**Hand-over after the visit: dual-arm container unloader, working boom**

The customer is an integrator that builds its own tracked carrier. It wants a dual-arm boom with a belt conveyor for unloading loose cartons at a freight company's import warehouses. It needs 40 a year.

**Work**
- Cartons up to 22 kg and 600 mm wide, taken from the top or the front and sent out over the belt. Each arm is rated 25 kg at its tool face, gripper included.
- 600 cartons an hour from both arms together, two shifts a day.
- Reach from shoulder to tool face at least 1.35 m. The carrier repositions slowly, so the arms must clear 1.3 m of load depth per stop.
- Nothing may hang outside the arms that a falling carton could tear off.

**Limits**
- With the arms parked: 2.1 m wide and 2.8 m long at most. Mass up to 550 kg.
- Arms to IP54; 0 to 45 °C.

**The carrier gives**
- Two split bearings, 120 mm bore and 70 mm wide, centred 310 mm either side of the middle.
- Two lift cylinders, 25 kN each, on 25 mm pins 250 mm behind the pivot axis and 200 mm either side of the middle.
- 48 V for the arms, 24 V for sensors, 400 V three-phase, and air at 6 bar, from a cabinet that also holds controllers and safety relay. The boom is rated 3 kW.

**Tools**
The site has its own spare grippers, so the tool face is ISO 9409-1-50-4-M6.

**Safety and service**
- A stop button within reach on each side. After a stop the arms hold their pose and the carton stays held.
- The integrator's fitters must be able to change a whole damaged arm on site with hand tools and a hoist.

**Cost**
Factory cost of €70,000 per boom, with tooling spread over two years' output.

## Design

**What one 22 kg carton asks**

1. **Two arms take turns.** 600 cartons an hour is one every 6 s. One arm would have to pick, carry and return in that time. Two arms have 12 s each, and one picks while the other places. They stand either side of the belt, 535 mm from its middle, so neither reaches across the other.

2. **The arms travel; they are not made longer.** A fixed arm must stand some 0.8 m behind the nearest carton, so that wrist and gripper fit between, and still reach 1.3 m further. At 2.1 m the carton alone would load its shoulder with 22 × 9.81 × 2.1 = 453 N m, and the longer arm would weigh more too. A carriage with 1,530 mm of travel draws back for the near cartons and goes forward for the far ones. An arm of 760 + 620 + 121 = 1,501 mm then covers the depth near shoulder height, and 22 kg at the cups gives 22 × 9.81 × 1.70 = 367 N m.

3. **Six axes per arm.** A four-axis arm holds its tool upright and cannot take a carton by its front face. Six axes do both. The gripper's head is slanted 30°, and its eight cups lie in four separate vacuum circuits, so one leaking pair does not empty the rest.

**Torque, axis by axis**

4. **Hollow joints with strain wave gears.** Leads must run inside, so each joint has a frameless motor on a hollow shaft. Lasting and peak torques are:
   - J1: 580/840 N m. With the boom level it only accelerates the arm.
   - J2: 580/840 N m. Full stretch asks an estimated 673 N m, and a carton whose middle lies 140 mm beyond the cups adds 30. The balancer takes off 67, which leaves 636.
   - J3: 280/480 N m against about 314.
   - J4 and J5: 100/200 N m against 22 × 9.81 × 0.457 = 99, or about 110 with hand and gripper.
   - J6: 45/70 N m against 22 × 9.81 × 0.174 = 38, plus the gripper's small share.

   In their worst poses J2 to J5 are therefore about a tenth over their lasting torque, but well under their peak. The lasting figure is a mean over the cycle, and most picks are shorter. Larger gears would make every link heavier, so I keep these; the controller must plan carriage and wrist so that each cycle's mean, J4's tilting moment included, stays under the lasting figures, which may cost pace.

5. **A spring helps J2.** An eccentric cam on the shoulder lifts a roller against a die spring inside the upper arm. With the arm level it gives 153 N/mm × 35.3 mm × 12.5 mm = 67 N m. At 125° the spring is deflected 42.7 of 254 mm, or 17 %, which is kept low for its life.

6. **Brakes hold every joint.** They are spring applied. At J2, 6 N m × 160 = 960 N m against 636; at J5, 1.5 × 100 = 150 against 110. The suction valve is open without current and a stop does not cut the air, so the carton stays held.

**Links at 80 arms a year**

7. **Sand castings for the crooked links.** Dies would not pay back at 80 of each a year, and milling from solid would waste most of the block. A356 is cast round a core with walls of 4.5 to 6 mm; only mating faces, bores and holes are machined. Covers are printed in PA12 and need no tool.

8. **A tube for the straight link.** The upper arm is a 120 × 5 mm tube in 6061, bonded and pinned into turned collars. At J2's peak, 840 N m gives 17 MPa, or about 20 MPa on average through the ring of twelve 5 mm pin holes. One long casting would need a bigger pattern and still need room bored for the spring.

9. **Few kinds of joint.** Twelve joints share four gear sizes, two motor frames and two drive boards. This serves the cost aim and the spares shelf.

**Moving and stopping 111 kg**

10. **Belt drive on profile guides.** Arm, gripper, carton and carriage weigh 75 + 3 + 22 + 11 = 111 kg. A 750 W servo on a 10:1 gearbox pulls 2.4 × 10 × 0.9 / 0.0318 = 680 N, for 6 m/s², and reaches 1 m/s. A rack needs grease, which holds dust; the toothed belt runs dry in the rail's own channel.

11. **Shock absorbers for a runaway.** 111 kg at 1 m/s carries 55.5 J, and the drive's 2 kN adds 50 J over the 25 mm stroke. Two absorbers share this, 53 J each against 90 J.

**Hanging it all from the pivot**

12. **Rails held at the heel.** Each extruded rail is bolted to a 20 mm bracket by ten M8. Four upright M10 hold its heel down: 2.9 kN m over 0.19 m is 15 kN.

13. **One pivot tube.** With both arms forward and loaded the boom's moment is an estimated 8.1 kN m, so each cylinder pulls 8.1 / (2 × 0.25) = 16.2 kN. Each journal, 120 mm outside and 96 mm inside, carries half the moment at 20 MPa in shear.

**Leads that turn with the joints**

14. **Chain, then hollow shafts.** An energy chain beside each rail feeds one connector in the arm's base. In J1 to J3 leads and hose lie loose in the shafts. In the wrist the hose has a swivel at each joint, and single cores lie round it. They twist up to a full turn either way over short lengths, which is the design's least certain point.

15. **Heat goes into the castings.** An aluminium hood over each brake takes the drive board's loss to the motor housing, since a sealed arm has no airflow.

**Making**
- Sand cast and milled: bases, shoulders, five further housings per arm, gripper stems.
- Turned: collars, tubes, sensors, motor parts, flanges.
- Milled: carriage plates, rail end pieces, gripper plates.
- Extruded: side rails, both from one die.
- Cut and welded: brackets, beams, pivot tube, levers, cross tube.
- Laser cut and bent: slider beds, nose.
- Bought: gears, bearings, motors, brakes, guides, belts, gearmotors, drum motor, absorbers, vacuum parts, camera.

**Assembly and service**
1. Build each motor aside, then stack gear, bearing and motor on the link that it drives.
2. Slide the casting over, screw it from behind, and fit board and cover.
3. Work from flange to elbow and from shoulder to base; join them with the loaded, pinned upper arm.
4. Weld the boom frame; bolt on rails, cross tube and conveyor; tension the belts; add the nose.
5. Set each arm on two dowels and four M10. To change an arm, take off the supply sleeve's guard (not in the model yet), then undo the four screws and one connector.

**Check against the brief**
- 22 kg carton, 25 kg rating: met at peak torque. In their worst poses J2 to J5 exceed their lasting torque by about a tenth, and J4's roller bearing its lasting tilting moment by about as much. Continuous work in these poses is missed. The cups' grip on a carton's front face is to be tested.
- 600 mm cartons: met, belt 690 mm.
- 600 an hour, two shifts: to be tested. The life of gears, guides and belts at that rate has to be worked out before release.
- Reach: met, 1,501 mm against 1,350. Depth per stop: met near shoulder height only. With the carriage fully forward the cups pass the camera by 1,007 + 1,680 − 1,170 mm, or about 1.5 m; 1.3 m holds to about 0.8 m above, below or beside the shoulder. For cartons further out it is missed. There the lift cylinders must tilt the boom between layers; the angles, and what they ask of lift cylinders, J1, rail drive and belt, have to be worked out.
- Nothing outside the arms: met from base connector to tool face. The supply sleeve across the carriage and the short hoses on the gripper lie open, so there it is missed: both need removable guards, to be tested under falling cartons. Gripper and carton already fill the 25 kg, so the gripper's plate must lose what its guard weighs. Wrist cores are to be proved on a twisting rig.
- Width: met, about 1.86 of 2.1 m with both upper arms outboard, in planes parallel to the belt. Length: met, 2.50 of 2.8 m.
- Mass: met, 460 kg budgeted; adding up the pieces gives about 496 kg of the 550 allowed. That is 36 over the budget, and leaves 54 for the guards and whatever else is added.
- IP54: lip seals, O-rings and gaskets provided; to be tested. 0 to 45 °C: to be tested.
- Carrier bearings and pins: met, with journals of 120 mm, 70 mm wide, 310 mm from the middle, and 25 mm eyes 250 mm behind the pivot and 200 mm from the middle. Cylinders: met with the boom level, 16.2 of 25 kN at rest. Both carriages braking at 2 kN, about 0.65 m above the pivot, add 2 × 2 × 0.65 / (2 × 0.25) = 5.2, which makes 21.4.
- 3 kW: missed. Each arm is capped at 1.9 kW, so both at their cap take 3.8. The controllers must share 3 kW among arms, rail drives and belt; the pace under this limit is to be tested.
- Tool face and supplies: met, four M6 on a 50 mm circle with a 31.5 mm recess and a 6 mm pin hole; 48 V and 6 bar feed the arms, 24 V the camera, 400 V rails and belt.
- Stop buttons: met, one on each side of the nose. Holding after a stop: met by the brake sums; to be proved on the machine.
- Arm change: met, with four M10, one connector and 78 kg on the hoist, gripper included; the guard, once drawn, must come off with hand tools too.
- €70,000: not costed. Sand patterns, printed covers and shared joint parts serve it.

**Still to do; the model that follows has none of it**
1. Holds up release: draw the guards and weigh the gripper again.
2. Holds up release: settle the boom's angles with the integrator.
3. Also before release: price the parts against the €70,000, work out the life of gears, guides and belts, and twist the wrist cores on their rig.
4. On the first boom, before the series: program the power and torque limits, then run 600 cartons an hour under them. A shortfall would reopen the choice of gears.

design.py (build123d, millimetres) builds the pieces and their assembly, and ends with product, the parts list, where each made piece names the folder of its shop programs. Its other words: bodies: what moves as one, the first standing still; joins: how the copies of a body hold; joints: a tree, each at 0 in the pose drawn; stops: copies that meet at the end of a range; couples: gears, screws, belts and cables; followers: pushed along until they touch; springs: their two ends; cables: drawn only; order: each copy with the way it comes from, and how far; show: about six seconds of the product at work; stands: false if it is held, hung or bolted down; mounted: what a wall, door or bench holds; part_of: the larger machine; yearly: how many are made in a year; spec: the ratings, loads, sizes and flows of such a product; drives: what moves each axis; tools: tool points with their payload; tolerances: datums, sizes and fits that matter, by piece. Part 1 of 5:

FILE: design.py
"""Boom of a container unloader: two six-axis arms on linear rails, either side of a belt conveyor."""

import math
from collections import defaultdict
from dataclasses import dataclass
from functools import cache

from build123d import *


# ---------------------------------------------------------------- axes

DECK = 380  # top of the carriages above the lowest point of the boom
GAUGE = 535  # middle of the belt to the middle of a rail
SHOULDER_HEIGHT, UPPER_ARM, FOREARM, WRIST = 344, 760, 620, 121
ARM_PLANE, TUBE_PLANE = 10, 229  # forearm and upper arm, aside of J1
BASE_HEIGHT = 220
J2_FACE = J3_FACE = 128  # output faces, aside of J1
J4_FACE, J5_FACE, J6_FACE = 104, 108, 78  # output faces, from the elbow and from the wrist's centre
POSE = {"near": (-1.5, 20.5, 83, 0, 46.5, 0), "far": (181.5, -20.5, -83, 0, -46.5, 180)}
SIDE = {"near": -1, "far": 1}
RANGE = (360, 125, 160, 360, 360, 360)
SPEED = (100, 80, 100, 180, 180, 180)
PAYLOAD = 25  # kg at the flange

# ---------------------------------------------------------------- screws and fits

PITCH = {3: 0.5, 4: 0.7, 5: 0.8, 6: 1, 8: 1.25, 10: 1.5}
CLEARANCE = {3: 3.4, 4: 4.5, 5: 5.5, 6: 6.6, 8: 9, 10: 11}
COUNTERBORE = {3: 6.5, 4: 8, 5: 9.5, 6: 11, 8: 14}
HEAD = {3: 5.5, 4: 7, 5: 8.5, 6: 10, 8: 13, 10: 16}
KEY = {3: 2.5, 4: 3, 5: 4, 6: 5, 8: 6, 10: 8}
SUNK_HEAD = 6.72  # ISO 10642 M3
G18, G18_PITCH = 9.73, 0.907  # G1/8, ISO 228
SLIP, BOND, TIGHT, JOURNAL_TIGHT = 0.04, 0.08, 0.03, 0.012  # on the diameter
CENTRING, SPIGOT_PLAY, PILOT_PLAY = 0.02, 0.08, 0.15  # in the registers that centre a gear, between the other turned pieces of a joint, and in the castings
CLOCKING = 0.2  # round a dowel that only clocks a piece
EDGE, DRESSED = 0.5, 0.25  # a machined chamfer, and an edge that is broken by hand with the abrasive brush
STOCK, CORE_R = 2.5, 3  # castings: on machined faces, and the radius on a core's edges

# ---------------------------------------------------------------- joints; z runs from the output face into the housing


@dataclass(frozen=True)
class Bearing:
    name: str
    bore: float
    race: float  # outside of the inner ring
    outside: float
    width: float
    grams: float


@dataclass(frozen=True)
class Frame:
    """A motor frame with its shaft, brake and board. All of it"""

    name: str
    case: float
    stator: float
    air_gap: float  # diameter
    bearing: Bearing  # two carry the rotor
    seat: float  # shaft ends
    bore: float
    tube_bearing: Bearing  # between the shaft's rear end and the cable tube; a seal of the same diameters closes the front end
    tube_seal: float  # its width
    tube_wall: float
    post_circle: float
    post_m: int
    brake_d: float
    brake_h: float
    brake_torque: float
    board: float
    encoder: tuple  # output ring, inside and outside of the motor ring
    lead: tuple  # of the stator: diameter, and the radius and angle at which it runs to the rear
    pads: tuple  # thermal pads: the angle that each spans, and those at which they start

    @property
    def tube(self):
        return self.tube_bearing.bore

    @property
    def post(self):
        """Length of the standoffs."""
        return self.brake_h + OVER_BRAKE - BRAKE_FLANGE - self.sink_foot

    @property
    def sink_foot(self):
        """The heat sink is so thick under the standoffs."""
        return self.post_m

    @property
    def sink(self):
        """Height of the heat sink."""
        return self.sink_foot + self.post - PAD_GAP


LARGE = Frame("large", 118, 102, 70, Bearing("6808", 40, 44, 52, 7, 32), 38, 29, Bearing("6705", 25, 27.3, 32, 4, 7), 4, 1.5, 110, 4, 94, 18, 6, 122, (45, 50, 65), (7, 54.5, 84), (69, (101,)))
SMALL = Frame("small", 65, 53, 38, Bearing("6805", 25, 28.2, 37, 7, 22), 24, 18, Bearing("6702", 15, 16.8, 21, 4, 3.5), 3, 1, 59, 3, 50, 13, 1.5, 80, (29, 30.5, 45), (4, 29, 140), (23, (72, 200, 262)))
END_PLATE, END_PLAY, BRAKE_FLANGE, BRAKE_HUB, OVER_BRAKE, BOARD = 10, 0.05, 4, 9, 6, 1.6
TRACK_GAP, TRACK = 1.3, 2.5  # the encoder rings lie so far under the board, 0.4 from their chips, and are so thick
ENCODER_SHIM = 0.5  # under each ring; picked with a depth gauge from the standoffs' tops, it sets that gap within 0.05
PAD_GAP, SINK_WEB = 3, 2.5  # between board and heat sink, which clears the plugs' pins; the sink's web over the brake
POST_ANGLE, LEAD_NOTCH = 60, 10
BUSH_SPIGOT, BUSH_FLANGE = 1.5, 2
# In J4, J5 and J6 the air hose lies on the axis and ends in a swivel, so that it doesn't twist. Diameters and lengths
SWIVEL, SWIVEL_SPINDLE, SWIVEL_STEM, SWIVEL_PORT, SWIVEL_BORE = (12, 18), (10, 12), (6, 5), (6, 11), 3.5
SWIVEL_GAP, HOLDER_SEAT, HOLDER_LEDGE, LEG_ANGLES, LEG_ARC = 10, 10, 1.5, (60, 240), 30  # the cores leave between bush and spindle, past the holder's legs
SWIVEL_Z = BUSH_FLANGE + SWIVEL_GAP + SWIVEL_SPINDLE[1]  # its body's seat, from that of the bush
SPIGOT, REGISTER, SPOKES, SPOKE_ANGLE, SEAL_WIDTH, FOIL = 3, 1.5, 8, 9, 7, 0.3


@dataclass(frozen=True)
class Gear:
    """A strain wave gear of the hat type with its roller bearing, motor and torque sensor. Inside"""

    size: int
    ratio: int
    frame: Frame
    outside: float
    spline: tuple  # circular spline: outside, teeth, width
    rollers: tuple  # crossed roller bearing: pitch circle, width
    brim: float
    flange: float  # of the motor housing
    ledge: float  # of the casting, under the screw heads
    stator: float  # length
    ring: tuple  # torque sensor: outside, thickness, pilot
    slot: tuple  # between the sensor's spokes: circle, width
    count: int  # screws on each circle
    rim: tuple  # sensor to link: circle, thread, length
    hub: tuple  # inner ring to sensor: circle, thread, length, depth of the head's seat
    fixing: tuple  # housing to outer ring: circle, thread, length
    dowel: tuple  # one clocks the sensor on its link, one the gear in its housing: diameter, length
    torque: tuple  # lasting (the gear's limit for the mean over a cycle) and peak, N m
    watts: int

    @property
    def z_spline(self):
        return self.ring[1] + 1

    @property
    def z_seal(self):
        return self.z_spline + 1

    @property
    def seal(self):
        """Outside of the lip seal."""
        return self.outside - 5

    @property
    def z_rollers(self):
        return self.z_spline + self.spline[2]

    @property
    def z_flange(self):
        return self.z_rollers + self.rollers[1] + self.brim

    @property
    def z_ledge(self):
        return self.z_flange + self.flange

    @property
    def z_stator(self):
        return self.z_flange + 8

    @property
    def z_plate(self):
        return self.z_stator + self.stator + 3

    @property
    def z_brake(self):
        return self.z_plate + END_PLATE

    @property
    def z_board(self):
        return self.z_brake + self.frame.brake_h + OVER_BRAKE

    @property
    def z_track(self):
        return self.z_board - TRACK_GAP

    @property
    def shaft(self):
        """z of the rotor shaft's ends."""
        return self.z_spline + 4, self.z_track - TRACK - ENCODER_SHIM

    @property
    def z_tube(self):
        return self.ring[1] - 5

    @property
    def z_bush(self):
        return self.z_tube - 4

    @property
    def tube_length(self):
        return self.z_track - self.z_tube


G40 = Gear(40, 160, LARGE, 170, (135, 102, 22), (139, 30), 3, 10, 12, 42, (196, 16, 160), (144, 8), 12, (176, 8, 20), (120, 6, 50, 12), (158, 6, 35), (6, 24), (580, 840), 1200)
G32 = Gear(32, 160, LARGE, 142, (110, 82, 18), (115, 26), 3, 9, 10, 32, (152, 14, 126), (116, 5), 12, (137, 5, 16), (98, 5, 45, 6), (132, 5, 30), (5, 24), (280, 480), 750)
G25 = Gear(25, 100, SMALL, 110, (85, 64, 14), (89, 22), 2.5, 8, 9, 40, (122, 12, 100), (90, 4), 8, (109, 4, 16), (75, 4, 35, 7), (102, 4, 30), (4, 20), (100, 200), 400)
G17 = Gear(17, 100, SMALL, 80, (60, 44, 10), (64, 17), 2, 6, 7, 28, (88, 10, 72), (64, 3), 8, (79, 3, 12), (53, 3, 25, 6), (74, 3, 25), (3, 16), (45, 70), 200)

# gravity compensator of J2
CAM_D, CAM_THROW, CAM_Z, CAM_WIDTH, CAM_WEB, CAM_LIFT = 171, 12.5, 61, 18, 6, 50
CAM_CREST = 186  # about J2: beyond the joint's range the high side is cut back, to pass the housing's mouth
CAM_DOWEL, CAM_DOWEL_AT = (6, 55), 180 / G40.count  # keys sensor, spacer and cam, between two of their screws
SHORT_RIM, SHORT_SEAL, SHORT_SEAL_WIDTH = (160, 8), 155, 6  # of J2's roller bearing: the seal keeps the gear's grease out of the cam's room, and so off brake and board
ROLLER_D, ROLLER_WIDTH, ROLLER_PIN, ROLLER_WASHER = 42, 19, 15, 20  # NUTR1542
PIN_PLAY, PIN_HEAD, PIN_SHANK, PIN_SCREW, PIN_SCREW_SEAT = 0.012, 6.5, 28, (6, 20), 6.5  # g6
BALANCER_Z = 77  # its axis, behind the output face of J2
PLUNGER_D, PLUNGER_TIP, PLUNGER_TOP, FORK_DEPTH = 50, -12, 80, 22.5  # from the roller's axis
FORK_Z = CAM_Z + CAM_WIDTH / 2 - BALANCER_Z
FORK_WIDTH, FORK_CHEEK = ROLLER_WIDTH + 0.4, FORK_Z + ROLLER_WIDTH / 2  # the roller is clamped against the thick cheek
FORK_FLAT, FORK_FLAT_DEPTH = 11, 3.5  # clears the roller bearing
GROOVE, GROOVE_DEPTH, GROOVE_FROM, GROOVE_TO = 8.2, 4, 11.5, 33
BARREL_D, BARREL_FLANGE, BARREL_FOOT, BARREL_END = 57, 70, 14, 300  # foot and end from the collar's underside
BARREL_MOUTH, BARREL_GUIDE, SPRING_ROOM = 4, 100, 50.4  # the chamfer that clears the roller, the end of the plunger's bore, and the bore beyond it
BARREL_SEAT, BARREL_DOWEL, BARREL_DOWEL_AT, BARREL_DOWEL_DEPTH = 7, (3, 16), 32, 6  # the dowel enters the collar before the seat grips, and squares the roller to the cam within 0.1 degrees
PLUG_THREAD, PLUG_PITCH, PLUG_LENGTH, PLUG_SUNK, BARREL_THREAD = 52, 1.5, 18, 10.5, 32

# ---------------------------------------------------------------- skin
# A barrel is rows of (z, radius). A stub or cover is rows of (x, z, tilt, half size in the XZ plane, half size along Y).


@dataclass(frozen=True)
class Collar:
    """An end of the upper arm's tube: a flanged socket under a conical sleeve."""

    d: float
    at: float  # from the joint's axis
    height: float
    recess: float  # in the housing
    pilot: float
    flange: float
    socket: float
    screws: tuple  # circle, thread, length

    @property
    def seat(self):
        return self.at - self.recess


TUBE_D, TUBE_WALL = 120, 5
LOWER_COLLAR, UPPER_COLLAR = Collar(172, 136, 39, 3, 156, 10, 128, (141, 6, 20)), Collar(152, 108, 42, 5, 146, 6, 127, (137, 5, 16))
COLLAR_NECK, COLLAR_WEB, COLLAR_TOP, COLLAR_FLANGE, COLLAR_COUNT = 126, 12, 34, 19, 12
TUBE_PIN, TUBE_PIN_Z = (5, 10), 12  # from the tube's ends; the twelve of a collar bear J2's peak without the glue, at 120 MPa
COLLAR_DOWEL, COLLAR_DOWELS = (6, 12), [(68 * s, 0) for s in (1, -1)]  # a round and a diamond pin clock each collar on its housing, and on the jig in which the tube is bonded
CABLE_HOLE, CABLE_HOLE_AT, COLLAR_OPENING = 20, 29, 60
TUBE_LENGTH = UPPER_ARM - LOWER_COLLAR.seat - UPPER_COLLAR.seat - 2 * COLLAR_WEB
STUB_Z = TUBE_PLANE - J2_FACE
COVER_WALL, LIP, LIP_WALL, COVER_SCREW_Z, COVER_BOSS = 3, 14, 5, 5.5, 15.5
CORD, CORD_DEPTH, CORD_WIDTH, CORD_Z = 2, 1.6, 2.7, 11  # O-rings and their grooves
GEAR_WALL, LAND_WALL = 6, 3  # toward the stub they close the gear's bore, and carry the land of the cover's O-ring all round


@dataclass(frozen=True)
class Housing:
    """A cast housing: a barrel round its joint, and a stub that leads to the next one."""

    gear: Gear
    barrel: tuple
    stub: tuple
    cover: tuple
    rear_bore: float
    wall: float = 5
    outlet: object = None  # the Gear or the collar that is screwed to the stub
    blend: float = 0
    lift: float = 0  # the gear stands back by this
    mouth: tuple = ()  # a wider bore at the front: diameter, z of its floor
    port: float = 0  # z of the small screw in its side
    bead: float = 0  # stands so high along the seam of stub and barrel; the blend then rounds its edge

    @property
    def front(self):
        return self.barrel[0][0]

    @property
    def rear(self):
        return self.barrel[-1][0]

    @property
    def z_ledge(self):
        return self.gear.z_ledge + self.lift

    @property
    def stub_face(self):
        return Plane((self.stub[-1][0], 0, self.stub[-1][1]), x_dir=(0, 0, -1), z_dir=(1, 0, 0))


BASE = Housing(G40, ((1, 102), (60, 103.3), (115, 105), (150, 110), (180, 119), (205, 125), (BASE_HEIGHT, 126)), (), (), 186, 6, mouth=(198, 17))
ARM_HOUSING = Housing(
    G40,
    ((17, 98), (55, 105), (105, 108), (150, 105), (190, 98)),
    ((20, STUB_Z, 90, 70, 92), (70, STUB_Z, 90, 77, 96), (LOWER_COLLAR.at - COLLAR_FLANGE, STUB_Z, 90, 83, 89), (LOWER_COLLAR.at, STUB_Z, 90, 86, 86)),
    ((-2, 212, 7, 93, 92), (-6, 233, 13, 86, 80), (-8, 243, 15, 78, 69), (-9, 246, 15, 68, 58)),
    186, 6, LOWER_COLLAR, 6, CAM_LIFT, (190, 32),
)
ELBOW = Housing(
    G32,
    ((15, 76), (60, 77), (110, 78), (150, 77), (176, 75.5)),
    ((10, STUB_Z, 90, 62, 70), (50, STUB_Z, 90, 69, 80), (UPPER_COLLAR.at - COLLAR_FLANGE, STUB_Z, 90, 73, 79), (UPPER_COLLAR.at, STUB_Z, 90, 76, 76)),
    ((2, 186, 0, 69, 71), (6, 196, -3, 57, 61), (9, 202, -5, 46, 52), (10, 204, -5, 36, 43)),
    143, 5.5, UPPER_COLLAR, 6,
)
FOREARM_ROOT = Housing(
    G25,
    ((13, 61), (55, 66), (105, 68), (145, 66), (172, 61.5)),
    ((10, J4_FACE, 90, 56, 60), (55, J4_FACE, 90, 62, 68), (J3_FACE - ARM_PLANE - 17, J4_FACE, 90, 75, 75), (J3_FACE - ARM_PLANE, J4_FACE, 90, 76, 76)),
    ((0, 188, -2, 55, 55), (0, 203, -6, 47, 47), (0, 209, -8, 42, 42), (0, 211, -8, 34, 34)),
    113, 5, G32, 2, port=124, bead=3,
)
FOREARM_BODY = Housing(
    G25,
    ((13, 61), (45, 68), (85, 71), (126, 69)),
    ((15, 66, 90, 46, 60), (60, 66, 91, 50, 60), (82, 64, 96, 49, 52), (100, 61, 100, 40, 39), (170, 45, 106, 38, 38), (280, 3, 114, 44, 45), (390, -60, 115, 55, 55),
     (455, -95, 103, 60, 60), (FOREARM - J4_FACE - 17, -J5_FACE, 90, 61, 61), (FOREARM - J4_FACE, -J5_FACE, 90, 61, 61)),
    ((0, 143, 0, 64, 64), (0, 160, 0, 53, 54), (0, 167, 0, 45, 47), (0, 169, 0, 35, 37)),
    129, 5, G25, 2, bead=3,
)
HAND = Housing(
    G17,
    ((11, 44), (45, 50), (85, 51), (115, 49), (134, 46)),
    ((5, J6_FACE, 90, 42, 44), (45, J6_FACE, 90, 49, 52), (J5_FACE - 17, J6_FACE, 90, 60, 60), (J5_FACE, J6_FACE, 90, 61, 61)),
    ((0, 155, 2, 40, 40), (0, 175, 7, 33, 33), (0, 182, 10, 29, 29), (0, 184, 10, 22, 22)),
    83, 4.5, G25, 2, port=87, bead=3,
)
HOUSINGS = (BASE, ARM_HOUSING, ELBOW, FOREARM_ROOT, FOREARM_BODY, HAND)

J2_Z = SHOULDER_HEIGHT - BASE_HEIGHT
CROWN_X, CROWN_Z, CROWN_TILT, CROWN_D, CROWN_BORE, CROWN_SCREWS = -8, 237, -22, 148, 118, 134
SHOULDER_BARREL = ((0, 0, 0, 103, 103), (0, 24, 0, 106, 106), (0, 100, 0, 108, 108), (1, 160, -6, 102, 101), (-2, 202, -15, 92, 89), (-5, 224, -20, 83, 80), (CROWN_X, CROWN_Z, CROWN_TILT, 75, 75))
SHOULDER_STUB = ((15, J2_Z, 90, 88, 90), (60, J2_Z, 90, 98, 97), (J2_FACE - 24, J2_Z, 90, 99, 99), (J2_FACE, J2_Z, 90, 98, 98))
SHOULDER_WALL, SHOULDER_BLEND, RING_HEIGHT, CAP_D = 6, 8, 5, 120
PORT_ANGLE, SHOULDER_PORT = 228, 46  # a small screw in the side closes the port for the leak test
GASKET, GASKET_FITTED, CAP_BRIM = 2, 1.4, 2
CROWN = Plane((CROWN_X, 0, CROWN_Z)).rotated((0, CROWN_TILT, 0))

BASE_AZIMUTH = 210  # the connector looks this way
FOOT_CIRCLE, FOOT, DOWEL, DOWEL_CIRCLE, DOWEL_ANGLES = 232, 14, 8, 220, (20, 180)
FOOT_SPOT, FOOT_WASHER = (19, 1.5), (18, 10.5, 1.6)  # spot face, and washer ISO 7092
DOWEL_DEPTH, DOWEL_SLOT = 10, (11, DOWEL + SLIP)
POCKET_BACK, POCKET_WIDTH, POCKET_SPREAD = 105.3, 28, 52
BASE_CAP, BASE_CAP_DEPTH = 191, 10
BASE_RIB = 4  # the mouth's floor, round the roller bearing
BASE_NECK = 182, 176  # the bore behind the rib and before the gear's seat: the wall thickens toward the ledge, which feeds it as the casting freezes
# Four pads inside the wall feed the ledge from the foot. Root, neck and end: z, and the radius of the crest
FEED_PAD, FEED_SPAN, FEED_ANGLES = ((95, 75), (101, 80), (210, 95)), 40, (0, 90, 180, 270)
SOCKET_Z, SOCKET_FLOOR, SOCKET_RECESS, SOCKET_THREAD, SOCKET_PITCH = 26, 112, (44, 34), 24, 1.5

# tool flange: ISO 9409-1-50-4-M6
FLANGE_BOSS, FLANGE_BOSS_H, FLANGE_CIRCLE, FLANGE_RECESS, FLANGE_PIN = 63, 7, 50, 31.5, 6
FLANGE_LENGTH, FLANGE_ROOM, PASSAGE = WRIST - J6_FACE, 27, 14
FLANGE_RIM, FLANGE_BORE = FLANGE_LENGTH - FLANGE_BOSS_H, 66  # of the housing
FLANGE_D, FLANGE_THICK, FLANGE_SCREW, FLANGE_SCREW_SEAT = 80, 7, (4, 12), 4
FLANGE_SEAT, FLANGE_SCREW_R, FLANGE_SCREW_ANGLES = FLANGE_RIM - FLANGE_THICK, 36.5, [90 + 120 * k + 12 * s for k in range(3) for s in (-1, 1)]
FLANGE_DOWEL, FLANGE_DOWEL_AT, FLANGE_DOWEL_DEPTH = (4, 10), (FLANGE_SCREW_R, 0), 6
LIGHT_RING = 91, 4
IO_ANGLES, IO_Z, IO_FLOOR, IO_FLAT_FROM = (45, 135), 18, 41.5, 9
TOOL_BOARD, TOOL_BOARD_BORE, TOOL_BOARD_Z, TOOL_BOARD_CIRCLE, TOOL_BOARD_HOLE, TOOL_LEDGE = 64, 16, 26, 56, 3.3, 48
SEAL_HOSE, SEAL_LEAD, CABLE_SEAL = 2.6, -3.6, 9  # places of hose and lead in the passage's seal, and its length

# ---------------------------------------------------------------- gripper; z = 0 is the top of its plate

STEM_HEIGHT, STEM_SLANT, STEM_HEAD, STEM_SPIGOT = 150, 30, 9, 4
STEM = ((0, 0, 0, 30, 25), (0, 30, 0, 27, 21), (0, 90, 0, 21, 14), (-1, 125, -12, 21, 12), (1, 147, -STEM_SLANT, 27, 12))
STEM_SCREWS = [(x, y) for x in (-17, 17) for y in (-11, 11)]
STEM_WINDOW_Z = 62
STEM_TOP = Plane((0, 0, STEM_HEIGHT)).rotated((0, -STEM_SLANT, 0))
PLATE = (230, 140, 22)
CUP_PITCH, CUP_ROW, CUP_D, CUP_HEIGHT = 58, 45, 52, 36
CUP_FITTING, CUP_NIPPLE = (17, 6), (12, 4)  # the hexagon, and what stands in the cup
CUPS = [((k - 1.5) * CUP_PITCH, s * CUP_ROW) for k in range(4) for s in (-1, 1)]
GALLERY_Z, GALLERY_DEPTH = -10, 92
EJECTOR, EJECTOR_X, EJECTOR_SCREW = (36, 112, 30), 76, 22
VALVE, VALVE_X, VALVE_SCREW = (22, 52, 44), 44, 18
SWITCH_X, CHECK_X, CHECK, CHECK_PORT = 46, 28, (12, 30), (14, 9)  # a check valve's diameter and height, and how far and how high its port stands
CHECK_AIM = {1: -65, -1: -25}  # of the port on the +y side: beside the valve block, and beyond the stem

# ---------------------------------------------------------------- rails; z = 0 is the deck

RAIL_REAR, RAIL_FRONT, RAIL_WIDTH, RAIL_TOP, RAIL_BOTTOM = -860, 1045, 256, -60, -140
RAIL_SLOTS = (-80, -120)
PORTS = [(y, z) for y in (-62, 62) for z in (-75, -125)]
GUIDE_Y, GUIDE_WIDTH, GUIDE_HEIGHT, GUIDE_LENGTH, GUIDE_PITCH = 88, 23, 22, 1900, 60  # size 25
GUIDE_SEAT, SEAT_STOCK = 28, 1  # the seats and their shoulders are milled
GUIDE_MIDDLE = (RAIL_REAR + RAIL_FRONT) / 2
GUIDE_SCREWS = [(k + 0.5) * GUIDE_PITCH for k in range(-16, 16)]
BLOCK, BLOCK_TOP, BLOCK_X, BLOCK_HOLES = (84, 48, 34), -20, (-258, -30), 35
CARRIAGE_REAR, CARRIAGE_FRONT, CARRIAGE = -310, 126, 30
NOTCHES, NOTCH_FROM, NOTCH_TO, NOTCH_R = ((-306, -208), (-85, 41)), 59, 118, 8.5
SILL_STOP = 6  # the chamfer on a seat's open edge ends this far from its walls
PULLEY_Z, PULLEY_D, PULLEY_FLANGE, PULLEY_TEETH, TOOTH_PITCH = -78, 62, 66, 20, 10  # AT10
RAIL_BELT, RAIL_BELT_TEETH, RAIL_BELT_WIDTH, PULLEY_WIDTH = 2, 2.5, 50, 54  # its back, and its teeth
PULLEY_X, IDLER_X = -924, 1083
CLAMP, CLAMP_X = (160, 72, 17), -228  # eight teeth of each end of the belt
CLAMP_SCREWS = [(x, y) for x in (-60, 0, 60) for y in (-30.5, 30.5)]
SPARE_THREAD, SPARE_THREAD_Z = (5, 8), 7  # in the rear ends of carriage and belt clamp, either side of their joint
END_THICK, END_HALF, END_TOP, BELT_SLOT = 16, 76, -25, (62, 10)
MOUNT_Y, MOUNT_THICK, MOUNT_SCREWS = 30, 16, (-12, 12)
HEAD_HALF, HEAD_CORNER, HEAD_OUT = 42, 8, 56
HEAD_FRONT = RAIL_REAR - END_THICK - PULLEY_X
HEAD_SCREWS, HEAD_DOWELS, HEAD_ROOM = [(-32, -32), (-32, 32)], [(20, -38.5), (20, 38.5)], 70
PULLEY_BEARING = Bearing("16006", 30, 37.7, 55, 9, 85)  # two bear the belt's pull of 4 kN
GEARBOX_CIRCLE, GEARBOX_SHAFT, GEARBOX_COLLAR, CARRIER = 70, 20, 25, (44, 4)
STAGE_D, OUTPUT_STAGE, BEVEL_D, BEVEL_Z, INPUT_STAGE, ADAPTER, SERVO = 78, 14, 68, -58, 30, (84, 34), (80, 150)
# Two shock absorbers at each end stop the loaded carriage from full speed, against the drive's peak. They meet strikers under the carriage
BUFFER, BUFFER_STROKE, BUFFER_ROD, BUFFER_THREAD, BUFFER_FLATS, BUFFER_Y, BUFFER_Z = 115, 25, 8, (25, 1.5, 15), 22, 50, -46.5
LIP_RELIEF, LIP_RELIEF_Y = (BUFFER - BUFFER_STROKE + 3, 24, 6.5), 43  # length, width and corner radius: at the rail's ends the absorbers stand in for the channel's lips
STRIKER, STRIKER_X, STRIKER_Y, STRIKER_SCREWS = (145, 15, 28), -149, 54, [(30 * k - 45, 0) for k in range(4)]
CHEEK_FROM, CHEEK_TOP, AXLE = 30, -31.5, 15
CHEEK_SLOPE = 36, 8.5  # length and fall: the top stands high round the shock absorber, and ends under the nose's edge
IDLER_TAKE_UP, DRAW_Y = 6, 40  # two screws draw the idler forward in its slots
CABLE_PLUG, CABLE_PLUG_AT, RAIL_LEADS = (33, 52, 8), (92.5, -101), ((-6, 0, 6), (6, 0, 6))  # in both ends of a rail; each lead: y, z and diameter
TRAVEL = (RAIL_REAR + BUFFER - STRIKER_X + STRIKER[0] / 2, RAIL_FRONT - BUFFER - STRIKER_X - STRIKER[0] / 2)
CLIP, CLIP_X, CLIP_HOLE = (20, 68, 6), 998, 6
CHEEK_SCREW_SEAT, DRAW_SEAT, NOSE_SCREWS = 36, 7, [(42, -125), (62, -50)]  # in each idler cheek

# ---------------------------------------------------------------- boom and conveyor

BRACKET, BRACKET_TOP, BRACKET_STEP, BRACKET_SLOPE = 20, -62, -880, 30
BRACKET_Y = GAUGE - RAIL_WIDTH / 2  # its outer face
PIVOT, PIVOT_R, PIVOT_COVER, PIVOT_CIRCLE = (-1047, -303), 77, (132, 12), 108
PIVOT_TUBE, PIVOT_VENT, PIVOT_JOURNAL, PIVOT_RUN_OUT = (121, 12.5), 20, (120, 275, 345), 1  # the journals' diameter and ends
LEVER, LEVER_Y, LEVER_ARM, LEVER_EYE, LEVER_PIN, LEVER_PILOT, LEVER_BORE = 15, 200, 250, 35, 25, 20, PIVOT_TUBE[0] + 0.2  # for the vehicle's lift cylinders
LIFT_FORCE = 16200  # N on each lever at rest: 8.1 kN m with both carriages forward and the arms reaching out with 22 kg. Cylinders, pins and holding valves are chosen for 25 kN
PIVOT_ANGLES = [-40 + 90 * k for k in range(4)]
BRACKET_SCREWS, BRACKET_WEB = [-835 + 55 * k for k in range(5)], 6.5  # under their heads
# Four upright bolts hold a rail's heel down on its seat: 15 kN, for 2.9 kN m about the seat's tip
HEEL_SCREWS, HEEL_Y, HEEL_BAR = [-838 + 25 * k for k in range(4)], 94, (100, 24, 15)
HEEL_X, RAIL_FLOOR = sum(HEEL_SCREWS) / len(HEEL_SCREWS), -127  # the floor of the rail's side hollows
BEAM, PAD = (50, 80, 4), (40, 66, 20)
BOX, BOX_AT, BOX_SCREW = (130, 60, 50), (-900, -195), 75  # junction box
CROSS_TUBE, CROSS_X, CROSS_SCREW, CROSS_ACCESS = (150, 50, 4), 50, 45, 16
FRAME, FRAME_REAR, FRAME_FRONT = (25, 100, 3), -1330, 1030
CHAIN_GAP = 28  # between the conveyor's frame and each rail
FRAME_IN = BRACKET_Y - CHAIN_GAP - FRAME[0]
FRAME_SHIM = 35, 30, CHAIN_GAP - BRACKET  # a pack at each screw fills what the welded brackets leave, 8 give or take 3
FRAME_SCREWS = [(-807.5, -100), (-642.5, -100)]
BELT_TOP, BELT, BELT_WIDTH, DRUM_D, DRUM_SHAFT = -50, 3, 690, 81, 25
DRUM_Z = BELT_TOP - BELT - DRUM_D / 2
DRUM_X, TAKE_UP, DRUM_FLATS, DRUM_SLOT_R = (-1270, 975), 20, 20, 5.5
TAKE_UP_PLATE, TAKE_UP_SPIGOT = 10, 4  # stands in the frame's end, and bears the belt's pull
IDLE_D, IDLE_X, IDLE_AXLE, LUG, LUG_Y = 30, -50, 8, (40, 34, 6), FRAME_IN + 6  # a roller carries the return run over the cross tube
IDLE_Z = DRUM_Z - DRUM_D / 2 - BELT - IDLE_D / 2
# An energy chain runs in the gap between each rail and the conveyor: width, height and bend radius; its ends
CHAIN, CHAIN_END, CHAIN_FIXED, CHAIN_MOVING, CHAIN_SCREWS, CHAIN_LUG_Z = (24, 19, 48), 40, 90, -150, (-12, 12), -14
CHAIN_Y, CHAIN_LOOP = BRACKET_Y - CHAIN_GAP / 2, 400
# In the chain the leads lie loose, side by side: two bus cores and the earth (12.6 wide) under its shelves, hose and control lead (10 wide) over them.
# They fill a third of it, and bend at 8 diameters or more. Outside it they run in a sleeve.
CHAIN_INSIDE, SUPPLY_SLEEVE = 16, 14
CHAIN_FLOOR, CHAIN_FLOOR_X, CHAIN_FLOOR_SCREWS = (840, 50, 3), 546, (-380, 0, 380)
CHAIN_FLOOR_Y = BRACKET_Y - 0.5 - CHAIN_FLOOR[1] / 2
BED, BED_FLANGE, BED_LENGTH, BED_X, BED_SCREWS, BED_SCREW_Z = 3, 34, 1060, (-680, 385), (-450, 0, 450), -76
BED_HOLE = 7
RIVET_NUT = {6: (9, 14), 8: (11, 17)}  # thread: hole and length
NOSE, NOSE_X, NOSE_HALF, NOSE_WING, NOSE_TOP, NOSE_BOTTOM = 4, 1121, 670, 85, -37, -197
STOP_AT, STOP_THREAD, STOP_HOLE = (1078, -144), 22, 22.4
BAR, BAR_X, BAR_Z, BAR_SCREW = (50, 600, 20), 1081, -48, 240
CAMERA, CAMERA_Z, CAMERA_SCREWS = (45, 280, 43), -55, [(-60, -75), (60, -75)]
CARTON, CARTON_AT = (300, 248, 280), (-72, 74)

# ---------------------------------------------------------------- modelling helpers

LOW = (Align.CENTER, Align.CENTER, Align.MIN)
HIGH = (Align.CENTER, Align.CENTER, Align.MAX)


def polar(r, angle):
    return r * math.cos(math.radians(angle)), r * math.sin(math.radians(angle))


def circle_of(d, count, start=0):
    return [polar(d / 2, start + 360 * k / count) for k in range(count)]


def level(z, up=1):
    """A face at height z that looks up or down; x stays x."""
    return Plane((0, 0, z), x_dir=(1, 0, 0), z_dir=(0, 0, up))


def radial(r, angle, z):
    """A face that looks away from the Z axis."""
    return Plane((*polar(r, angle), z), x_dir=(0, 0, 1), z_dir=(*polar(1, angle), 0))


def outline(points, plane=Plane.XY):
    return Face(Wire.make_polygon([plane.from_local_coords(p) for p in points]))


def chamfered(points):
    """The corners of a closed outline; a third number breaks that corner."""
    out = []
    for before, corner, after in zip([points[-1], *points], points, [*points[1:], points[0]]):
        if len(corner) < 3:
            out.append(tuple(corner))
            continue
        for other in (before, after):
            t = corner[2] / math.dist(corner[:2], other[:2])
            out.append((corner[0] + (other[0] - corner[0]) * t, corner[1] + (other[1] - corner[1]) * t))
    return out


def half_section(outer, inner=()):
    """The half section of a round piece, from rows of (diameter, z, chamfer), both front to rear."""
    inner = inner or [(0, outer[0][1]), (0, outer[-1][1])]
    return outline(chamfered([(d / 2, *rest) for d, *rest in [*outer, *inner[::-1]]]), Plane.XZ)


def sleeve(outside, inside, z0, z1):
    return half_section([(outside, z0), (outside, z1)], [(inside, z0), (inside, z1)])


def even(rows, count):
    """Rows at even steps, on curves that pass through the given ones and never overshoot them."""
    steps = [math.dist(a[:2] + a[3:], b[:2] + b[3:]) for a, b in zip(rows, rows[1:])]
    rates = [[(v - u) / h for u, v in zip(a, b)] for a, b, h in zip(rows, rows[1:], steps)]
    slopes = [rates[0], *([2 * p * q / (p + q) if p * q > 0 else 0 for p, q in zip(a, b)] for a, b in zip(rates, rates[1:])), rates[-1]]
    out = []
    for i in range(count):
        s, k = i * sum(steps) / (count - 1), 0
        while k < len(steps) - 1 and s > steps[k]:
            s, k = s - steps[k], k + 1
        t, h = s / steps[k], steps[k]
        out.append([(1 + 2 * t) * (1 - t) ** 2 * a + t * (1 - t) ** 2 * h * p + t * t * (3 - 2 * t) * b + t * t * (t - 1) * h * q for a, b, p, q in zip(rows[k], rows[k + 1], slopes[k], slopes[k + 1])])
    return out


def row_plane(row):
    x, z, tilt = row[:3]
    along, across = polar(1, tilt)
    return Plane((x, 0, z), x_dir=(along, 0, -across), z_dir=(across, 0, along))


def oval(row):
    """The section of a row, drawn from its -X side."""
    points = [Vector(-row[3] * math.cos(k * math.pi / 12), -row[4] * math.sin(k * math.pi / 12)) for k in range(24)]
    return Wire([row_plane(row) * Edge.make_spline(points, periodic=True, parameters=list(range(25)))])


def flowing(rows, wall=0, count=0):
    """A smooth body through the rows, or the room inside its wall."""
    rows = [(x, z, tilt, a - wall, b - wall) for x, z, tilt, a, b in rows]
    count = count or max(9, round(math.dist(rows[0][:2], rows[-1][:2]) / 17))
    return Solid.make_loft([oval(row) for row in even(rows, count)])


def barrel_curve(rows):
    return Edge.make_spline([Vector(-r, 0, z) for z, r in even(rows, 9)])


def barrel_radius(rows, z):
    fine = even(rows, 200)
    (z0, r0), (z1, r1) = next(((a, b) for a, b in zip(fine, fine[1:]) if b[0] >= z), fine[-2:])
    return r0 + (r1 - r0) * (z - z0) / (z1 - z0)


def barrel_section(rows):
    curve = barrel_curve(rows)
    corners = [curve @ 1, Vector(0, 0, rows[-1][0]), Vector(0, 0, rows[0][0]), curve @ 0]
    return Face(Wire([curve, *(Edge.make_line(a, b) for a, b in zip(corners, corners[1:]))]))


def creases(solid):
    """Where the two largest curved faces of a solid meet."""
    first, second = sorted((f for f in solid.faces() if f.geom_type != GeomType.PLANE), key=lambda f: f.area)[-2:]
    return [e for e in first.edges() if any(e.is_same(other) for other in second.edges())]


def end_edges(part, axis):
    """The edges round its first and its last face along an axis."""
    faces = part.faces().sort_by(axis)
    return faces[0].edges() + faces[-1].edges()


@dataclass
class Holes:
    """Like holes in one face, whose z looks out of the piece."""

    face: Plane
    at: list
    d: float
    depth: float
    through: bool = False
    pitch: float = 0  # tapped
    reamed: bool = False
    counterbore: tuple = ()  # diameter, depth
    countersink: float = 0
    pointed: bool = False  # the drill's point is drawn
    above: float = 0  # the face is rough or curved: metal may stand this far over it

    @property
    def core(self):
        return round((self.d - self.pitch) * 10 + 0.01) / 10 if self.pitch else self.d

    @property
    def drilled(self):
        return self.depth if self.through else self.depth + 3 * self.pitch + 1.0 * self.reamed

    def cutters(self):
        rows = [(self.d, -self.depth)]
        if self.pitch and not self.through:
            rows = [(self.core, -self.drilled), (self.core, -self.depth), *rows]
        if self.counterbore:
            rows += [(self.d, -self.counterbore[1]), (self.counterbore[0], -self.counterbore[1])]
        if self.countersink:
            mouth = rows[-1][0]
            rows += [(mouth, (mouth - self.countersink) / 2), (self.countersink, 0)]
        rows.append((rows[-1][0] + 2 * self.above * bool(self.countersink), self.above + 0.01))
        tip = -self.drilled - self.d / 2 * math.tan(math.radians(20)) * self.pointed
        cutter = Solid.revolve(half_section(rows, [(0, tip), (0, rows[-1][1])] if self.pointed else ()), 360, Axis.Z)
        return [self.face.location * Pos(x, y) * cutter for x, y in self.at]

    def threads(self):
        ends = [[list(self.face.from_local_coords((x, y, z))) for z in (0, -self.depth)] for x, y in self.at]
        return [{"male": False, "d": self.d, "pitch": self.pitch, "from": a, "to": b} for a, b in ends]


def tapped(face, at, m, depth, **more):
    return Holes(face, at, m, depth, pitch=PITCH[m], **more)


def clear(face, at, m, depth, sunk=0, **more):
    """Clearance holes for screws, with the heads sunk so deep."""
    return Holes(face, at, CLEARANCE[m], depth, True, counterbore=(COUNTERBORE[m], sunk) if sunk else (), **more)


def open_seats(face, at, m, depth, sunk):
    """Counterbored holes whose mouths lie open to the hand, and are chamfered."""
    return clear(face, at, m, depth, sunk, countersink=COUNTERBORE[m] + 2 * EDGE)


def drill(holes):
    """Takes each set of holes out of the part that is being built."""
    for each in holes:
        add(each.cutters(), mode=Mode.SUBTRACT)


# ---------------------------------------------------------------- cast housings and their covers


def flange_zone(outlet):
    """How thick a stub's flange is, and the bore that the core leaves in it."""
    if isinstance(outlet, Gear):
        return (24 if outlet is G40 else 17), outlet.ring[2] - 2 * STOCK
    return COLLAR_FLANGE, COLLAR_OPENING


def opening_at(h):
    """The middle of the opening in the stub's face; in the arm housing it lies under the balancer."""
    return (STUB_Z - BALANCER_Z if h is ARM_HOUSING else 0), 0


def ledge_bore(g):
    return max(g.frame.case + 3, g.fixing[0] - 16)

def barrel_room(h):
    """The core's outline in a barrel, as (diameter, z): lands for seal and gear, the ledge, and the wall between them."""
    g, ledge = h.gear, h.z_ledge
    inside = lambda z: (2 * (barrel_radius(h.barrel, z) - h.wall) if h.stub else 2 * h.barrel[0][1] - 2 * h.wall, z)
    seat, behind = g.outside - 2 * STOCK, ledge + g.ledge + 2
    if h is ARM_HOUSING:
        front = [(h.mouth[0] - 2 * STOCK, h.front - 5), (h.mouth[0] - 2 * STOCK, h.mouth[1] - 4), inside(42), inside(70), (*inside(ledge - 24), 3), (seat, ledge - 10)]
    elif h is BASE:
        mouth, floor, rib = h.mouth[0] - 2 * STOCK, h.mouth[1] - STOCK, h.mouth[1] + BASE_RIB
        front = [(mouth, h.front - 5), (mouth, floor, 2), (seat, floor), (seat, rib), (BASE_NECK[0], rib + 1, 2), (BASE_NECK[1], ledge - 16), (seat, ledge - 10)]
    else:
        front = [(seat, h.front - 5)]
    land = h.rear - (LIP if h.stub else FOOT)
    wall = [behind + 4 + (land - 6 - behind - 4) * k / 2 for k in range(3)]
    rear = [(h.rear_bore - 2 * STOCK, land + 1), (h.rear_bore - 2 * STOCK, h.rear + 5)] if h.stub else [(h.rear_bore, land), (h.rear_bore, h.rear + 5)]
    return [*front, (seat, ledge - STOCK - 0.5, 2), (ledge_bore(g), ledge - STOCK), (ledge_bore(g), behind), (inside(wall[0])[0] - 7, behind + 0.5, 1), (*inside(wall[0]), 1.5), *map(inside, wall[1:]), *rear]


def seam_bead(h):
    with BuildPart() as bead:
        revolve(barrel_section([(z, r + h.bead) for z, r in h.barrel]), Axis.Z)
        add(flowing(h.stub, -h.bead), mode=Mode.INTERSECT)
        split(bisect_by=Plane.XZ)
        fillet(creases(bead.part), h.blend)
        mirror(about=Plane.XZ)
    return bead.part


@cache
def housing_skin(h):
    with BuildPart() as skin:
        revolve(barrel_section(h.barrel), Axis.Z)
        add(flowing(h.stub))
        if h.bead:
            add(seam_bead(h))
        else:
            fillet(creases(skin.part), h.blend)
    return skin.part


@cache
def housing_room(h):
    """What the sand core leaves hollow. Where no seal closes the mouth, a wall parts the gear's bore from the stub."""
    zone, bore = flange_zone(h.outlet)
    with BuildPart() as room:
        add(flowing(h.stub[:-1], h.wall + 0.5))
        fillet(room.faces().sort_by(Axis.X)[-1].edges(), CORE_R)
        revolve(sleeve(h.gear.outside + 2 * GEAR_WALL, 0, h.z_ledge - 11 if h.mouth else h.front, h.z_ledge + h.gear.ledge + 1.7), Axis.Z, mode=Mode.SUBTRACT)
        if not h.mouth:
            fillet(room.faces().filter_by(GeomType.CYLINDER).edges().filter_by(GeomType.BSPLINE), CORE_R)
        if h in (ELBOW, FOREARM_ROOT, HAND):  # their stubs reach up to the cover
            revolve(half_section([(h.rear_bore + 2 * LAND_WALL, h.rear - LIP), (h.rear_bore + 2 * (LAND_WALL + LIP), h.rear)]), Axis.Z, mode=Mode.SUBTRACT)
        revolve(half_section(barrel_room(h)), Axis.Z)
        with BuildSketch(h.stub_face.offset(5)), Locations(opening_at(h)):
            Circle(bore / 2)
        extrude(amount=-(zone + 7))
    return room.part


def seat_profile(h):
    """The machined bores at the front: the mouth for the seal, and the gear's pilot down to the ledge."""
    first = h.mouth[0] if h.mouth else h.gear.outside
    rows = [(first + 2 * EDGE, h.front), (first, h.front + EDGE)]
    if h.mouth:
        rows += [h.mouth, (h.gear.outside, h.mouth[1])]
    return [*rows, (h.gear.outside, h.z_ledge)]


def pilot_profile(d, depth):
    """A bore that goes into a face at z = 0."""
    return [(d, -depth), (d, -EDGE), (d + 2 * EDGE, 0), (d + 2 * EDGE, 0.1)]


def rim_holes(g, face):
    """For the screws and the dowel of a torque sensor."""
    (circle, m, length), (d, pin) = g.rim, g.dowel
    return [tapped(face, circle_of(circle, g.count, 180 / g.count), m, round(length - g.ring[1] + m + 0.5 + 2.5 * PITCH[m])), Holes(face, [(circle / 2, 0)], d + CLOCKING, pin / 2 + 1)]


def clocking_hole(g, face, depth, **more):
    """For the dowel that stands in the roller bearing's outer ring."""
    return Holes(face, [(g.fixing[0] / 2, 0)], g.dowel[0] + CLOCKING, depth, **more)


def ledge_dowel(h):
    """Where the gear stands back, the drill reaches the ledge from the rear only."""
    g, back = h.gear, h.z_ledge + h.gear.ledge + 2
    if h.lift:
        return clocking_hole(g, level(back), g.ledge + 2, through=True, above=1)
    return clocking_hole(g, level(h.z_ledge, -1), 0.75 * g.dowel[1] - g.brim - g.flange + 1)


def port_hole(rows, z):
    """In a barrel of these rows of (z, radius)."""
    return tapped(radial(round(barrel_radius(rows, z), 1) - 0.3, PORT_ANGLE, z), [(0, 0)], 3, 9, through=True, countersink=SUNK_HEAD, above=1.5)


def side_holes(h):
    return cover_screw_holes(h) + ([port_hole(h.barrel, h.port)] if h.port else [])


def ledge_holes(h):
    circle, m, _ = h.gear.fixing
    return clear(level(h.z_ledge + h.gear.ledge + 1), circle_of(circle, h.gear.count, 180 / h.gear.count), m, h.gear.ledge + 1, 1, above=h.rear - h.z_ledge - h.gear.ledge - 1)


def cover_screw_faces(h):
    z = h.rear - COVER_SCREW_Z
    return [radial(round(barrel_radius(h.barrel, z), 1) - 0.3, angle, z) for angle in (90, 180, 270)]


def cover_screw_holes(h):
    return [Holes(face, [(0, 0)], CLEARANCE[3], 9, True, countersink=SUNK_HEAD, above=1.5) for face in cover_screw_faces(h)]


def collar_screws(collar):
    return circle_of(collar.screws[0], COLLAR_COUNT, 180 / COLLAR_COUNT)


def stub_bores(h):
    """The machined bores in a stub's face: middle, diameter, depth."""
    if isinstance(h.outlet, Gear):
        return [((0, 0), h.outlet.ring[2], SPIGOT + 2)]
    return [((0, 0), h.outlet.pilot, h.outlet.recess)] + [(opening_at(h), BARREL_FLANGE + 2, COLLAR_FLANGE + 1)] * (h is ARM_HOUSING)


def stub_holes(h):
    if isinstance(h.outlet, Gear):
        return rim_holes(h.outlet, h.stub_face)
    collar, (_, m, length) = h.outlet, h.outlet.screws
    floor = h.stub_face.offset(-collar.recess)
    way = [Holes(floor, [(-CABLE_HOLE_AT, 0)], CABLE_HOLE, COLLAR_FLANGE - collar.recess + 1, True)] * (h is ARM_HOUSING)
    return [tapped(floor, collar_screws(collar), m, length - collar.flange + 1.5 * PITCH[m]), Holes(floor, COLLAR_DOWELS, COLLAR_DOWEL[0], COLLAR_DOWEL[1] / 2, reamed=True), *way]


def make_housing(h):
    with BuildPart() as housing:
        add(housing_skin(h))
        add(housing_room(h), mode=Mode.SUBTRACT)
        revolve(half_section(seat_profile(h)), Axis.Z, mode=Mode.SUBTRACT)
        revolve(Pos(0, 0, h.rear) * half_section(pilot_profile(h.rear_bore, LIP + 6)), Axis.Z, mode=Mode.SUBTRACT)
        for middle, d, depth in stub_bores(h):
            place = h.stub_face.location * Pos(middle)
            revolve(place * half_section(pilot_profile(d, depth)), Axis(place), mode=Mode.SUBTRACT)
        drill([ledge_holes(h), ledge_dowel(h), *stub_holes(h), *side_holes(h)])
    return housing.part


def grooved(bore, z):
    """The rows of a printed lip in this bore, round the groove of an O-ring at z."""
    lip, groove = bore - 0.4, bore - 2 * CORD_DEPTH
    return [(lip, z - CORD_WIDTH / 2), (groove, z - CORD_WIDTH / 2), (groove, z + CORD_WIDTH / 2), (lip, z + CORD_WIDTH / 2)]


def make_cover(h):
    """Its lip enters the barrel's rear bore."""
    r = h.barrel[-1][1]
    rows = [(0, h.rear, 0, r, r), *h.cover]
    lowered = lambda row, by: (*tuple(row_plane(row).offset(-by).origin)[::2], *row[2:])
    room = [(0, h.rear - 1, 0, r, r), *(lowered(row, COVER_WALL / 2) for row in h.cover[:-2]), lowered(h.cover[-1], COVER_WALL)]
    lip, bore, z = h.rear_bore - 0.4, h.rear_bore - 2 * LIP_WALL, h.rear
    with BuildPart() as cover:
        add(flowing(rows, count=16))
        add(flowing(room, COVER_WALL + 1.5, 9), mode=Mode.SUBTRACT)
        revolve(half_section([(lip, z - LIP, 0.6), *grooved(h.rear_bore, z - CORD_Z), (lip, z), (2 * r - 5, z), (2 * r - 6, z + 2)], [(bore, z - LIP), (bore, z + 2)]), Axis.Z)
        for face in cover_screw_faces(h):
            with BuildSketch(face.offset(-COVER_BOSS)):
                Circle(4)
            extrude(amount=COVER_BOSS - (r - bore / 2) + 2)
        drill([Holes(face, [(0, 0)], 2.4, COVER_BOSS - 2) for face in cover_screw_faces(h)])
    return cover.part


def foot_pocket(angle):
    """A bolt pocket in the base's flare, open outward and toward the top, with draft."""

    def section(z, grow):
        r = POCKET_WIDTH / 2 + grow
        middle, (dx, dy) = POCKET_BACK + POCKET_WIDTH / 2, polar(r, 90 + POCKET_SPREAD)
        far = polar(40, POCKET_SPREAD)
        a, b, c, d = [Vector(middle + dx + k * far[0], s * (dy + k * far[1]), z) for s, k in ((1, 0), (1, 1), (-1, 1), (-1, 0))]
        return Wire([Edge.make_three_point_arc(d, (middle - r, 0, z), a), *(Edge.make_line(p, q) for p, q in ((a, b), (b, c), (c, d)))])

    return Rot(0, 0, angle) * Solid.make_loft([section(BASE_HEIGHT - FOOT - FOOT_SPOT[1], -1.1), section(100, 0.8)], ruled=True)


@cache
def base_skin():
    with BuildPart() as skin:
        revolve(barrel_section(BASE.barrel), Axis.Z)
        add([foot_pocket(45 + 90 * k) for k in range(4)], mode=Mode.SUBTRACT)
    return skin.part


def feed_pad(z, crest):
    """A pad's section; its flanks blend into the base's wall."""
    outside, half = BASE.barrel[0][1], FEED_SPAN / 2
    with BuildSketch(level(z)) as pad:
        with BuildLine():
            ends = [polar(outside - BASE.wall + 0.2, s * half) for s in (-1, 1)]
            Spline(ends[0], (crest, 0), ends[1], tangents=[polar(1, 90 + s * half) for s in (-1, 1)])
            Polyline(ends[1], polar(outside + BASE.wall, half), polar(outside + BASE.wall, -half), ends[0])
        make_face()
    return pad.sketch.face()


@cache
def base_room():
    """What the sand core leaves hollow."""
    sections = [feed_pad(*row) for row in FEED_PAD]
    with BuildPart() as room:
        revolve(half_section(barrel_room(BASE)), Axis.Z)
        for angle in FEED_ANGLES:
            loft([Rot(0, 0, angle) * each for each in sections], ruled=True, mode=Mode.SUBTRACT)
    return room.part


def foot_holes():
    sole = level(BASE_HEIGHT)
    return [clear(sole, circle_of(FOOT_CIRCLE, 4, 45), 10, FOOT + FOOT_SPOT[1] + 0.5), Holes(sole, [polar(DOWEL_CIRCLE / 2, DOWEL_ANGLES[0])], DOWEL, DOWEL_DEPTH, reamed=True)]


def foot_spots():
    """The seats of the washers."""
    return Holes(level(BASE_HEIGHT - FOOT - FOOT_SPOT[1], -1), circle_of(FOOT_CIRCLE, 4, 45), *FOOT_SPOT, above=2)


def dowel_slot():
    """The second dowel only clocks the base: its slot points at the first."""
    first, second = (Vector(*polar(DOWEL_CIRCLE / 2, a), BASE_HEIGHT) for a in DOWEL_ANGLES)
    return Plane(second, x_dir=first - second, z_dir=(0, 0, 1))


def socket_hole():
    return Holes(radial(SOCKET_FLOOR, 0, BASE_HEIGHT - SOCKET_Z), [(0, 0)], SOCKET_THREAD, 23, True, SOCKET_PITCH)


def socket_recess():
    """The floor of an upright oval, which stands a little higher than the connector."""
    return radial(SOCKET_FLOOR, 0, BASE_HEIGHT - SOCKET_Z - 2)


def make_base():
    """Drawn like the other housings, from its joint: the foot is at the top."""
    with BuildPart() as base:
        add(base_skin())
        add(base_room(), mode=Mode.SUBTRACT)
        revolve(half_section(seat_profile(BASE)), Axis.Z, mode=Mode.SUBTRACT)
        revolve(Pos(0, 0, BASE_HEIGHT) * half_section(pilot_profile(BASE_CAP, BASE_CAP_DEPTH)), Axis.Z, mode=Mode.SUBTRACT)
        with BuildSketch(socket_recess()):
            SlotOverall(*SOCKET_RECESS)
        extrude(amount=BASE.barrel[-1][1] - SOCKET_FLOOR, mode=Mode.SUBTRACT)
        drill([ledge_holes(BASE), ledge_dowel(BASE), *foot_holes(), foot_spots(), socket_hole()])
        with BuildSketch(dowel_slot()):
            SlotOverall(*DOWEL_SLOT)
        extrude(amount=-DOWEL_DEPTH, mode=Mode.SUBTRACT)
    return base.part


def make_base_cap():
    """Closes the base's foot, and is pulled out by its rib."""
    lip, top = BASE_CAP - 0.4, BASE_CAP_DEPTH - 0.3
    with BuildPart() as cap:
        revolve(half_section([(lip, 0, 0.6), *grooved(BASE_CAP, BASE_CAP_DEPTH / 2), (lip, top)], [(0, 0), (0, COVER_WALL), (BASE_CAP - 2 * LIP_WALL, COVER_WALL), (BASE_CAP - 2 * LIP_WALL, top)]), Axis.Z)
        Box(BASE_CAP - LIP_WALL - 2, LIP_WALL, top, align=LOW)
    return cap.part


SHOULDER_FACES = (level(0, -1), Plane((J2_FACE, 0, J2_Z), x_dir=(0, 0, -1), z_dir=(1, 0, 0)))


@cache
def shoulder_skin():
    with BuildPart() as skin:
        add(flowing(SHOULDER_BARREL))
        add(flowing(SHOULDER_STUB))
        fillet(creases(skin.part), SHOULDER_BLEND)
    return skin.part


@cache
def shoulder_room():
    zone, bore = flange_zone(G40)
    with BuildPart() as room:
        for body in (flowing(SHOULDER_BARREL[1:-1], SHOULDER_WALL), flowing(SHOULDER_STUB[:-1], SHOULDER_WALL + 0.5)):
            add(body.fillet(CORE_R, body.faces().filter_by(GeomType.PLANE).edges()))
        for face, d, depth in [*((face, bore, zone + 12) for face in SHOULDER_FACES), (CROWN, CROWN_BORE, 25)]:
            with BuildSketch(face.offset(5)):
                Circle(d / 2)
            extrude(amount=-depth)
    return room.part


def crown_holes():
    return tapped(CROWN, circle_of(CROWN_SCREWS, 3), 3, 7)


def shoulder_port():
    return port_hole([(row[1], row[3]) for row in SHOULDER_BARREL[:4]], SHOULDER_PORT)


def make_shoulder():
    with BuildPart() as shoulder:
        add(shoulder_skin())
        chamfer(shoulder.faces().filter_by(GeomType.PLANE).edges(), DRESSED)
        add(shoulder_room(), mode=Mode.SUBTRACT)
        for face in SHOULDER_FACES:
            revolve(face.location * half_section(pilot_profile(G40.ring[2], SPIGOT + 2)), Axis(face.location), mode=Mode.SUBTRACT)
        drill([*(each for face in SHOULDER_FACES for each in rim_holes(G40, face)), crown_holes(), shoulder_port()])
    return shoulder.part


def shoulder_ring_profile():
    brim = GASKET_FITTED + CAP_BRIM
    return [(CROWN_D, 0), (CROWN_D, 2), (CROWN_D - 4, RING_HEIGHT)], [(CAP_D + 6.6, 0), (CAP_D + 6.6, brim), (CAP_D + 0.6, brim), (CAP_D + 0.6, RING_HEIGHT)]


def shoulder_ring_holes():
    return [clear(level(RING_HEIGHT), circle_of(CROWN_SCREWS, 3), 3, RING_HEIGHT, countersink=SUNK_HEAD)]


def make_shoulder_ring():
    with BuildPart() as ring:
        revolve(half_section(*shoulder_ring_profile()), Axis.Z)
        drill(shoulder_ring_holes())
    return ring.part


def make_shoulder_cap():
    r, low, high = CAP_D / 2, GASKET_FITTED, GASKET_FITTED + CAP_BRIM
    with BuildPart() as cap:
        with BuildSketch(Plane.XZ):
            with BuildLine():
                rim = Polyline((r, RING_HEIGHT), (r, high), (r + 3, high), (r + 3, low), (r - 4, low), (r - 4, 2.5))
                TangentArc((0, 6), rim @ 1, tangent=(1, 0))
                TangentArc((0, 9), rim @ 0, tangent=(1, 0))
                Line((0, 6), (0, 9))
            make_face()
        revolve(axis=Axis.Z)
    return cap.part


GASKET_RING = CAP_D + 6, CROWN_BORE


def make_shoulder_gasket():
    with BuildPart() as gasket:
        revolve(sleeve(*GASKET_RING, 0, GASKET), Axis.Z)
    return gasket.part


def stem_holes():
    under = STEM_TOP.offset(-STEM_HEAD)
    screws = Plane(under.origin, under.x_dir, -under.z_dir).offset(1)
    return {
        "foot": [tapped(level(0, -1), STEM_SCREWS, 6, 14), Holes(level(0, -1), [(0, 0)], PASSAGE, STEM_HEIGHT - 10, pointed=True)],
        "head": [Holes(STEM_TOP.offset(STEM_SPIGOT), [(0, 0)], PASSAGE, 18, pointed=True), Holes(STEM_TOP, [(-FLANGE_CIRCLE / 2, 0)], FLANGE_PIN, 6, reamed=True)],
        "seats": [clear(screws, circle_of(FLANGE_CIRCLE, 4, 45), 6, STEM_HEAD + 1, 1, above=70)],
        "window": [Holes(radial(25, 0, STEM_WINDOW_Z), [(0, 0)], PASSAGE - 1, 23.5, above=2)],
    }


@cache
def stem_skin():
    with BuildPart() as skin:
        add(flowing(STEM))
        revolve(STEM_TOP.location * half_section([(20, -STEM_HEAD - 2), (FLANGE_BOSS, -STEM_HEAD - 0.8), (FLANGE_BOSS, 0)]), Axis(STEM_TOP.location))
    return skin.part


def make_gripper_stem():
    with BuildPart() as stem:
        add(stem_skin())
        revolve(STEM_TOP.location * half_section([(FLANGE_RECESS - SLIP, 0), (FLANGE_RECESS - SLIP, STEM_SPIGOT, EDGE)]), Axis(STEM_TOP.location))
        drill(each for side in stem_holes().values() for each in side)
    return stem.part


# ---------------------------------------------------------------- made pieces of a joint


def tube_seat(g, z0, z1):
    """The bore that takes the cable tube from z0 on, and the shoulder before it."""
    f = g.frame
    passage = f.tube - 2 * f.tube_wall
    return [(passage, z0 - 2, EDGE), (passage, z0), (f.tube + BOND, z0), (f.tube + BOND, z1, EDGE)]


def torque_sensor_profile(g):
    (d, t, pilot), (hub, teeth, _) = g.ring, g.spline
    recess, pocket = sum(g.slot) + 1, g.hub[0] - 2.5 * g.hub[1]
    rim = [(d, t - LIGHT_RING[1]), (LIGHT_RING[0], t - LIGHT_RING[1], 1), (LIGHT_RING[0], t, 1)] if g is G17 else [(d, t, EDGE)]
    outer = [(pilot - PILOT_PLAY, -SPIGOT, EDGE), (pilot - PILOT_PLAY, 0), (d, 0, EDGE), *rim, (hub, t), (hub, t + 1), (teeth - SPIGOT_PLAY, t + 1), (teeth - SPIGOT_PLAY, t + 3, EDGE)]
    floor = [(pocket, 1), (pocket, g.z_bush)] * (g.z_bush > 1)
    return outer, [(recess, -SPIGOT), (recess, 1), *floor, (board_bore(g.frame), g.z_bush), (board_bore(g.frame), g.z_tube - 2), *tube_seat(g, g.z_tube, t + 3)]


def cam_dowel_at():
    return polar(G40.hub[0] / 2, CAM_DOWEL_AT)


def torque_sensor_holes(g):
    t = g.ring[1]
    screws = [clear(level(t), circle_of(g.rim[0], g.count, 180 / g.count), g.rim[1], t, g.rim[1] + 0.5), tapped(level(t + 1), circle_of(g.hub[0], g.count), g.hub[1], t, through=True)]
    dowels = [Holes(level(t), [(g.rim[0] / 2, 0)], g.dowel[0], t, True, reamed=True), *[Holes(level(t + 1), [cam_dowel_at()], CAM_DOWEL[0] + CLOCKING, 7)] * (g is G40)]
    return screws + dowels


def slot_arc(g):
    """Degrees between the end centres of a slot."""
    return 360 / SPOKES - SPOKE_ANGLE - math.degrees(2 * g.slot[1] / g.slot[0])
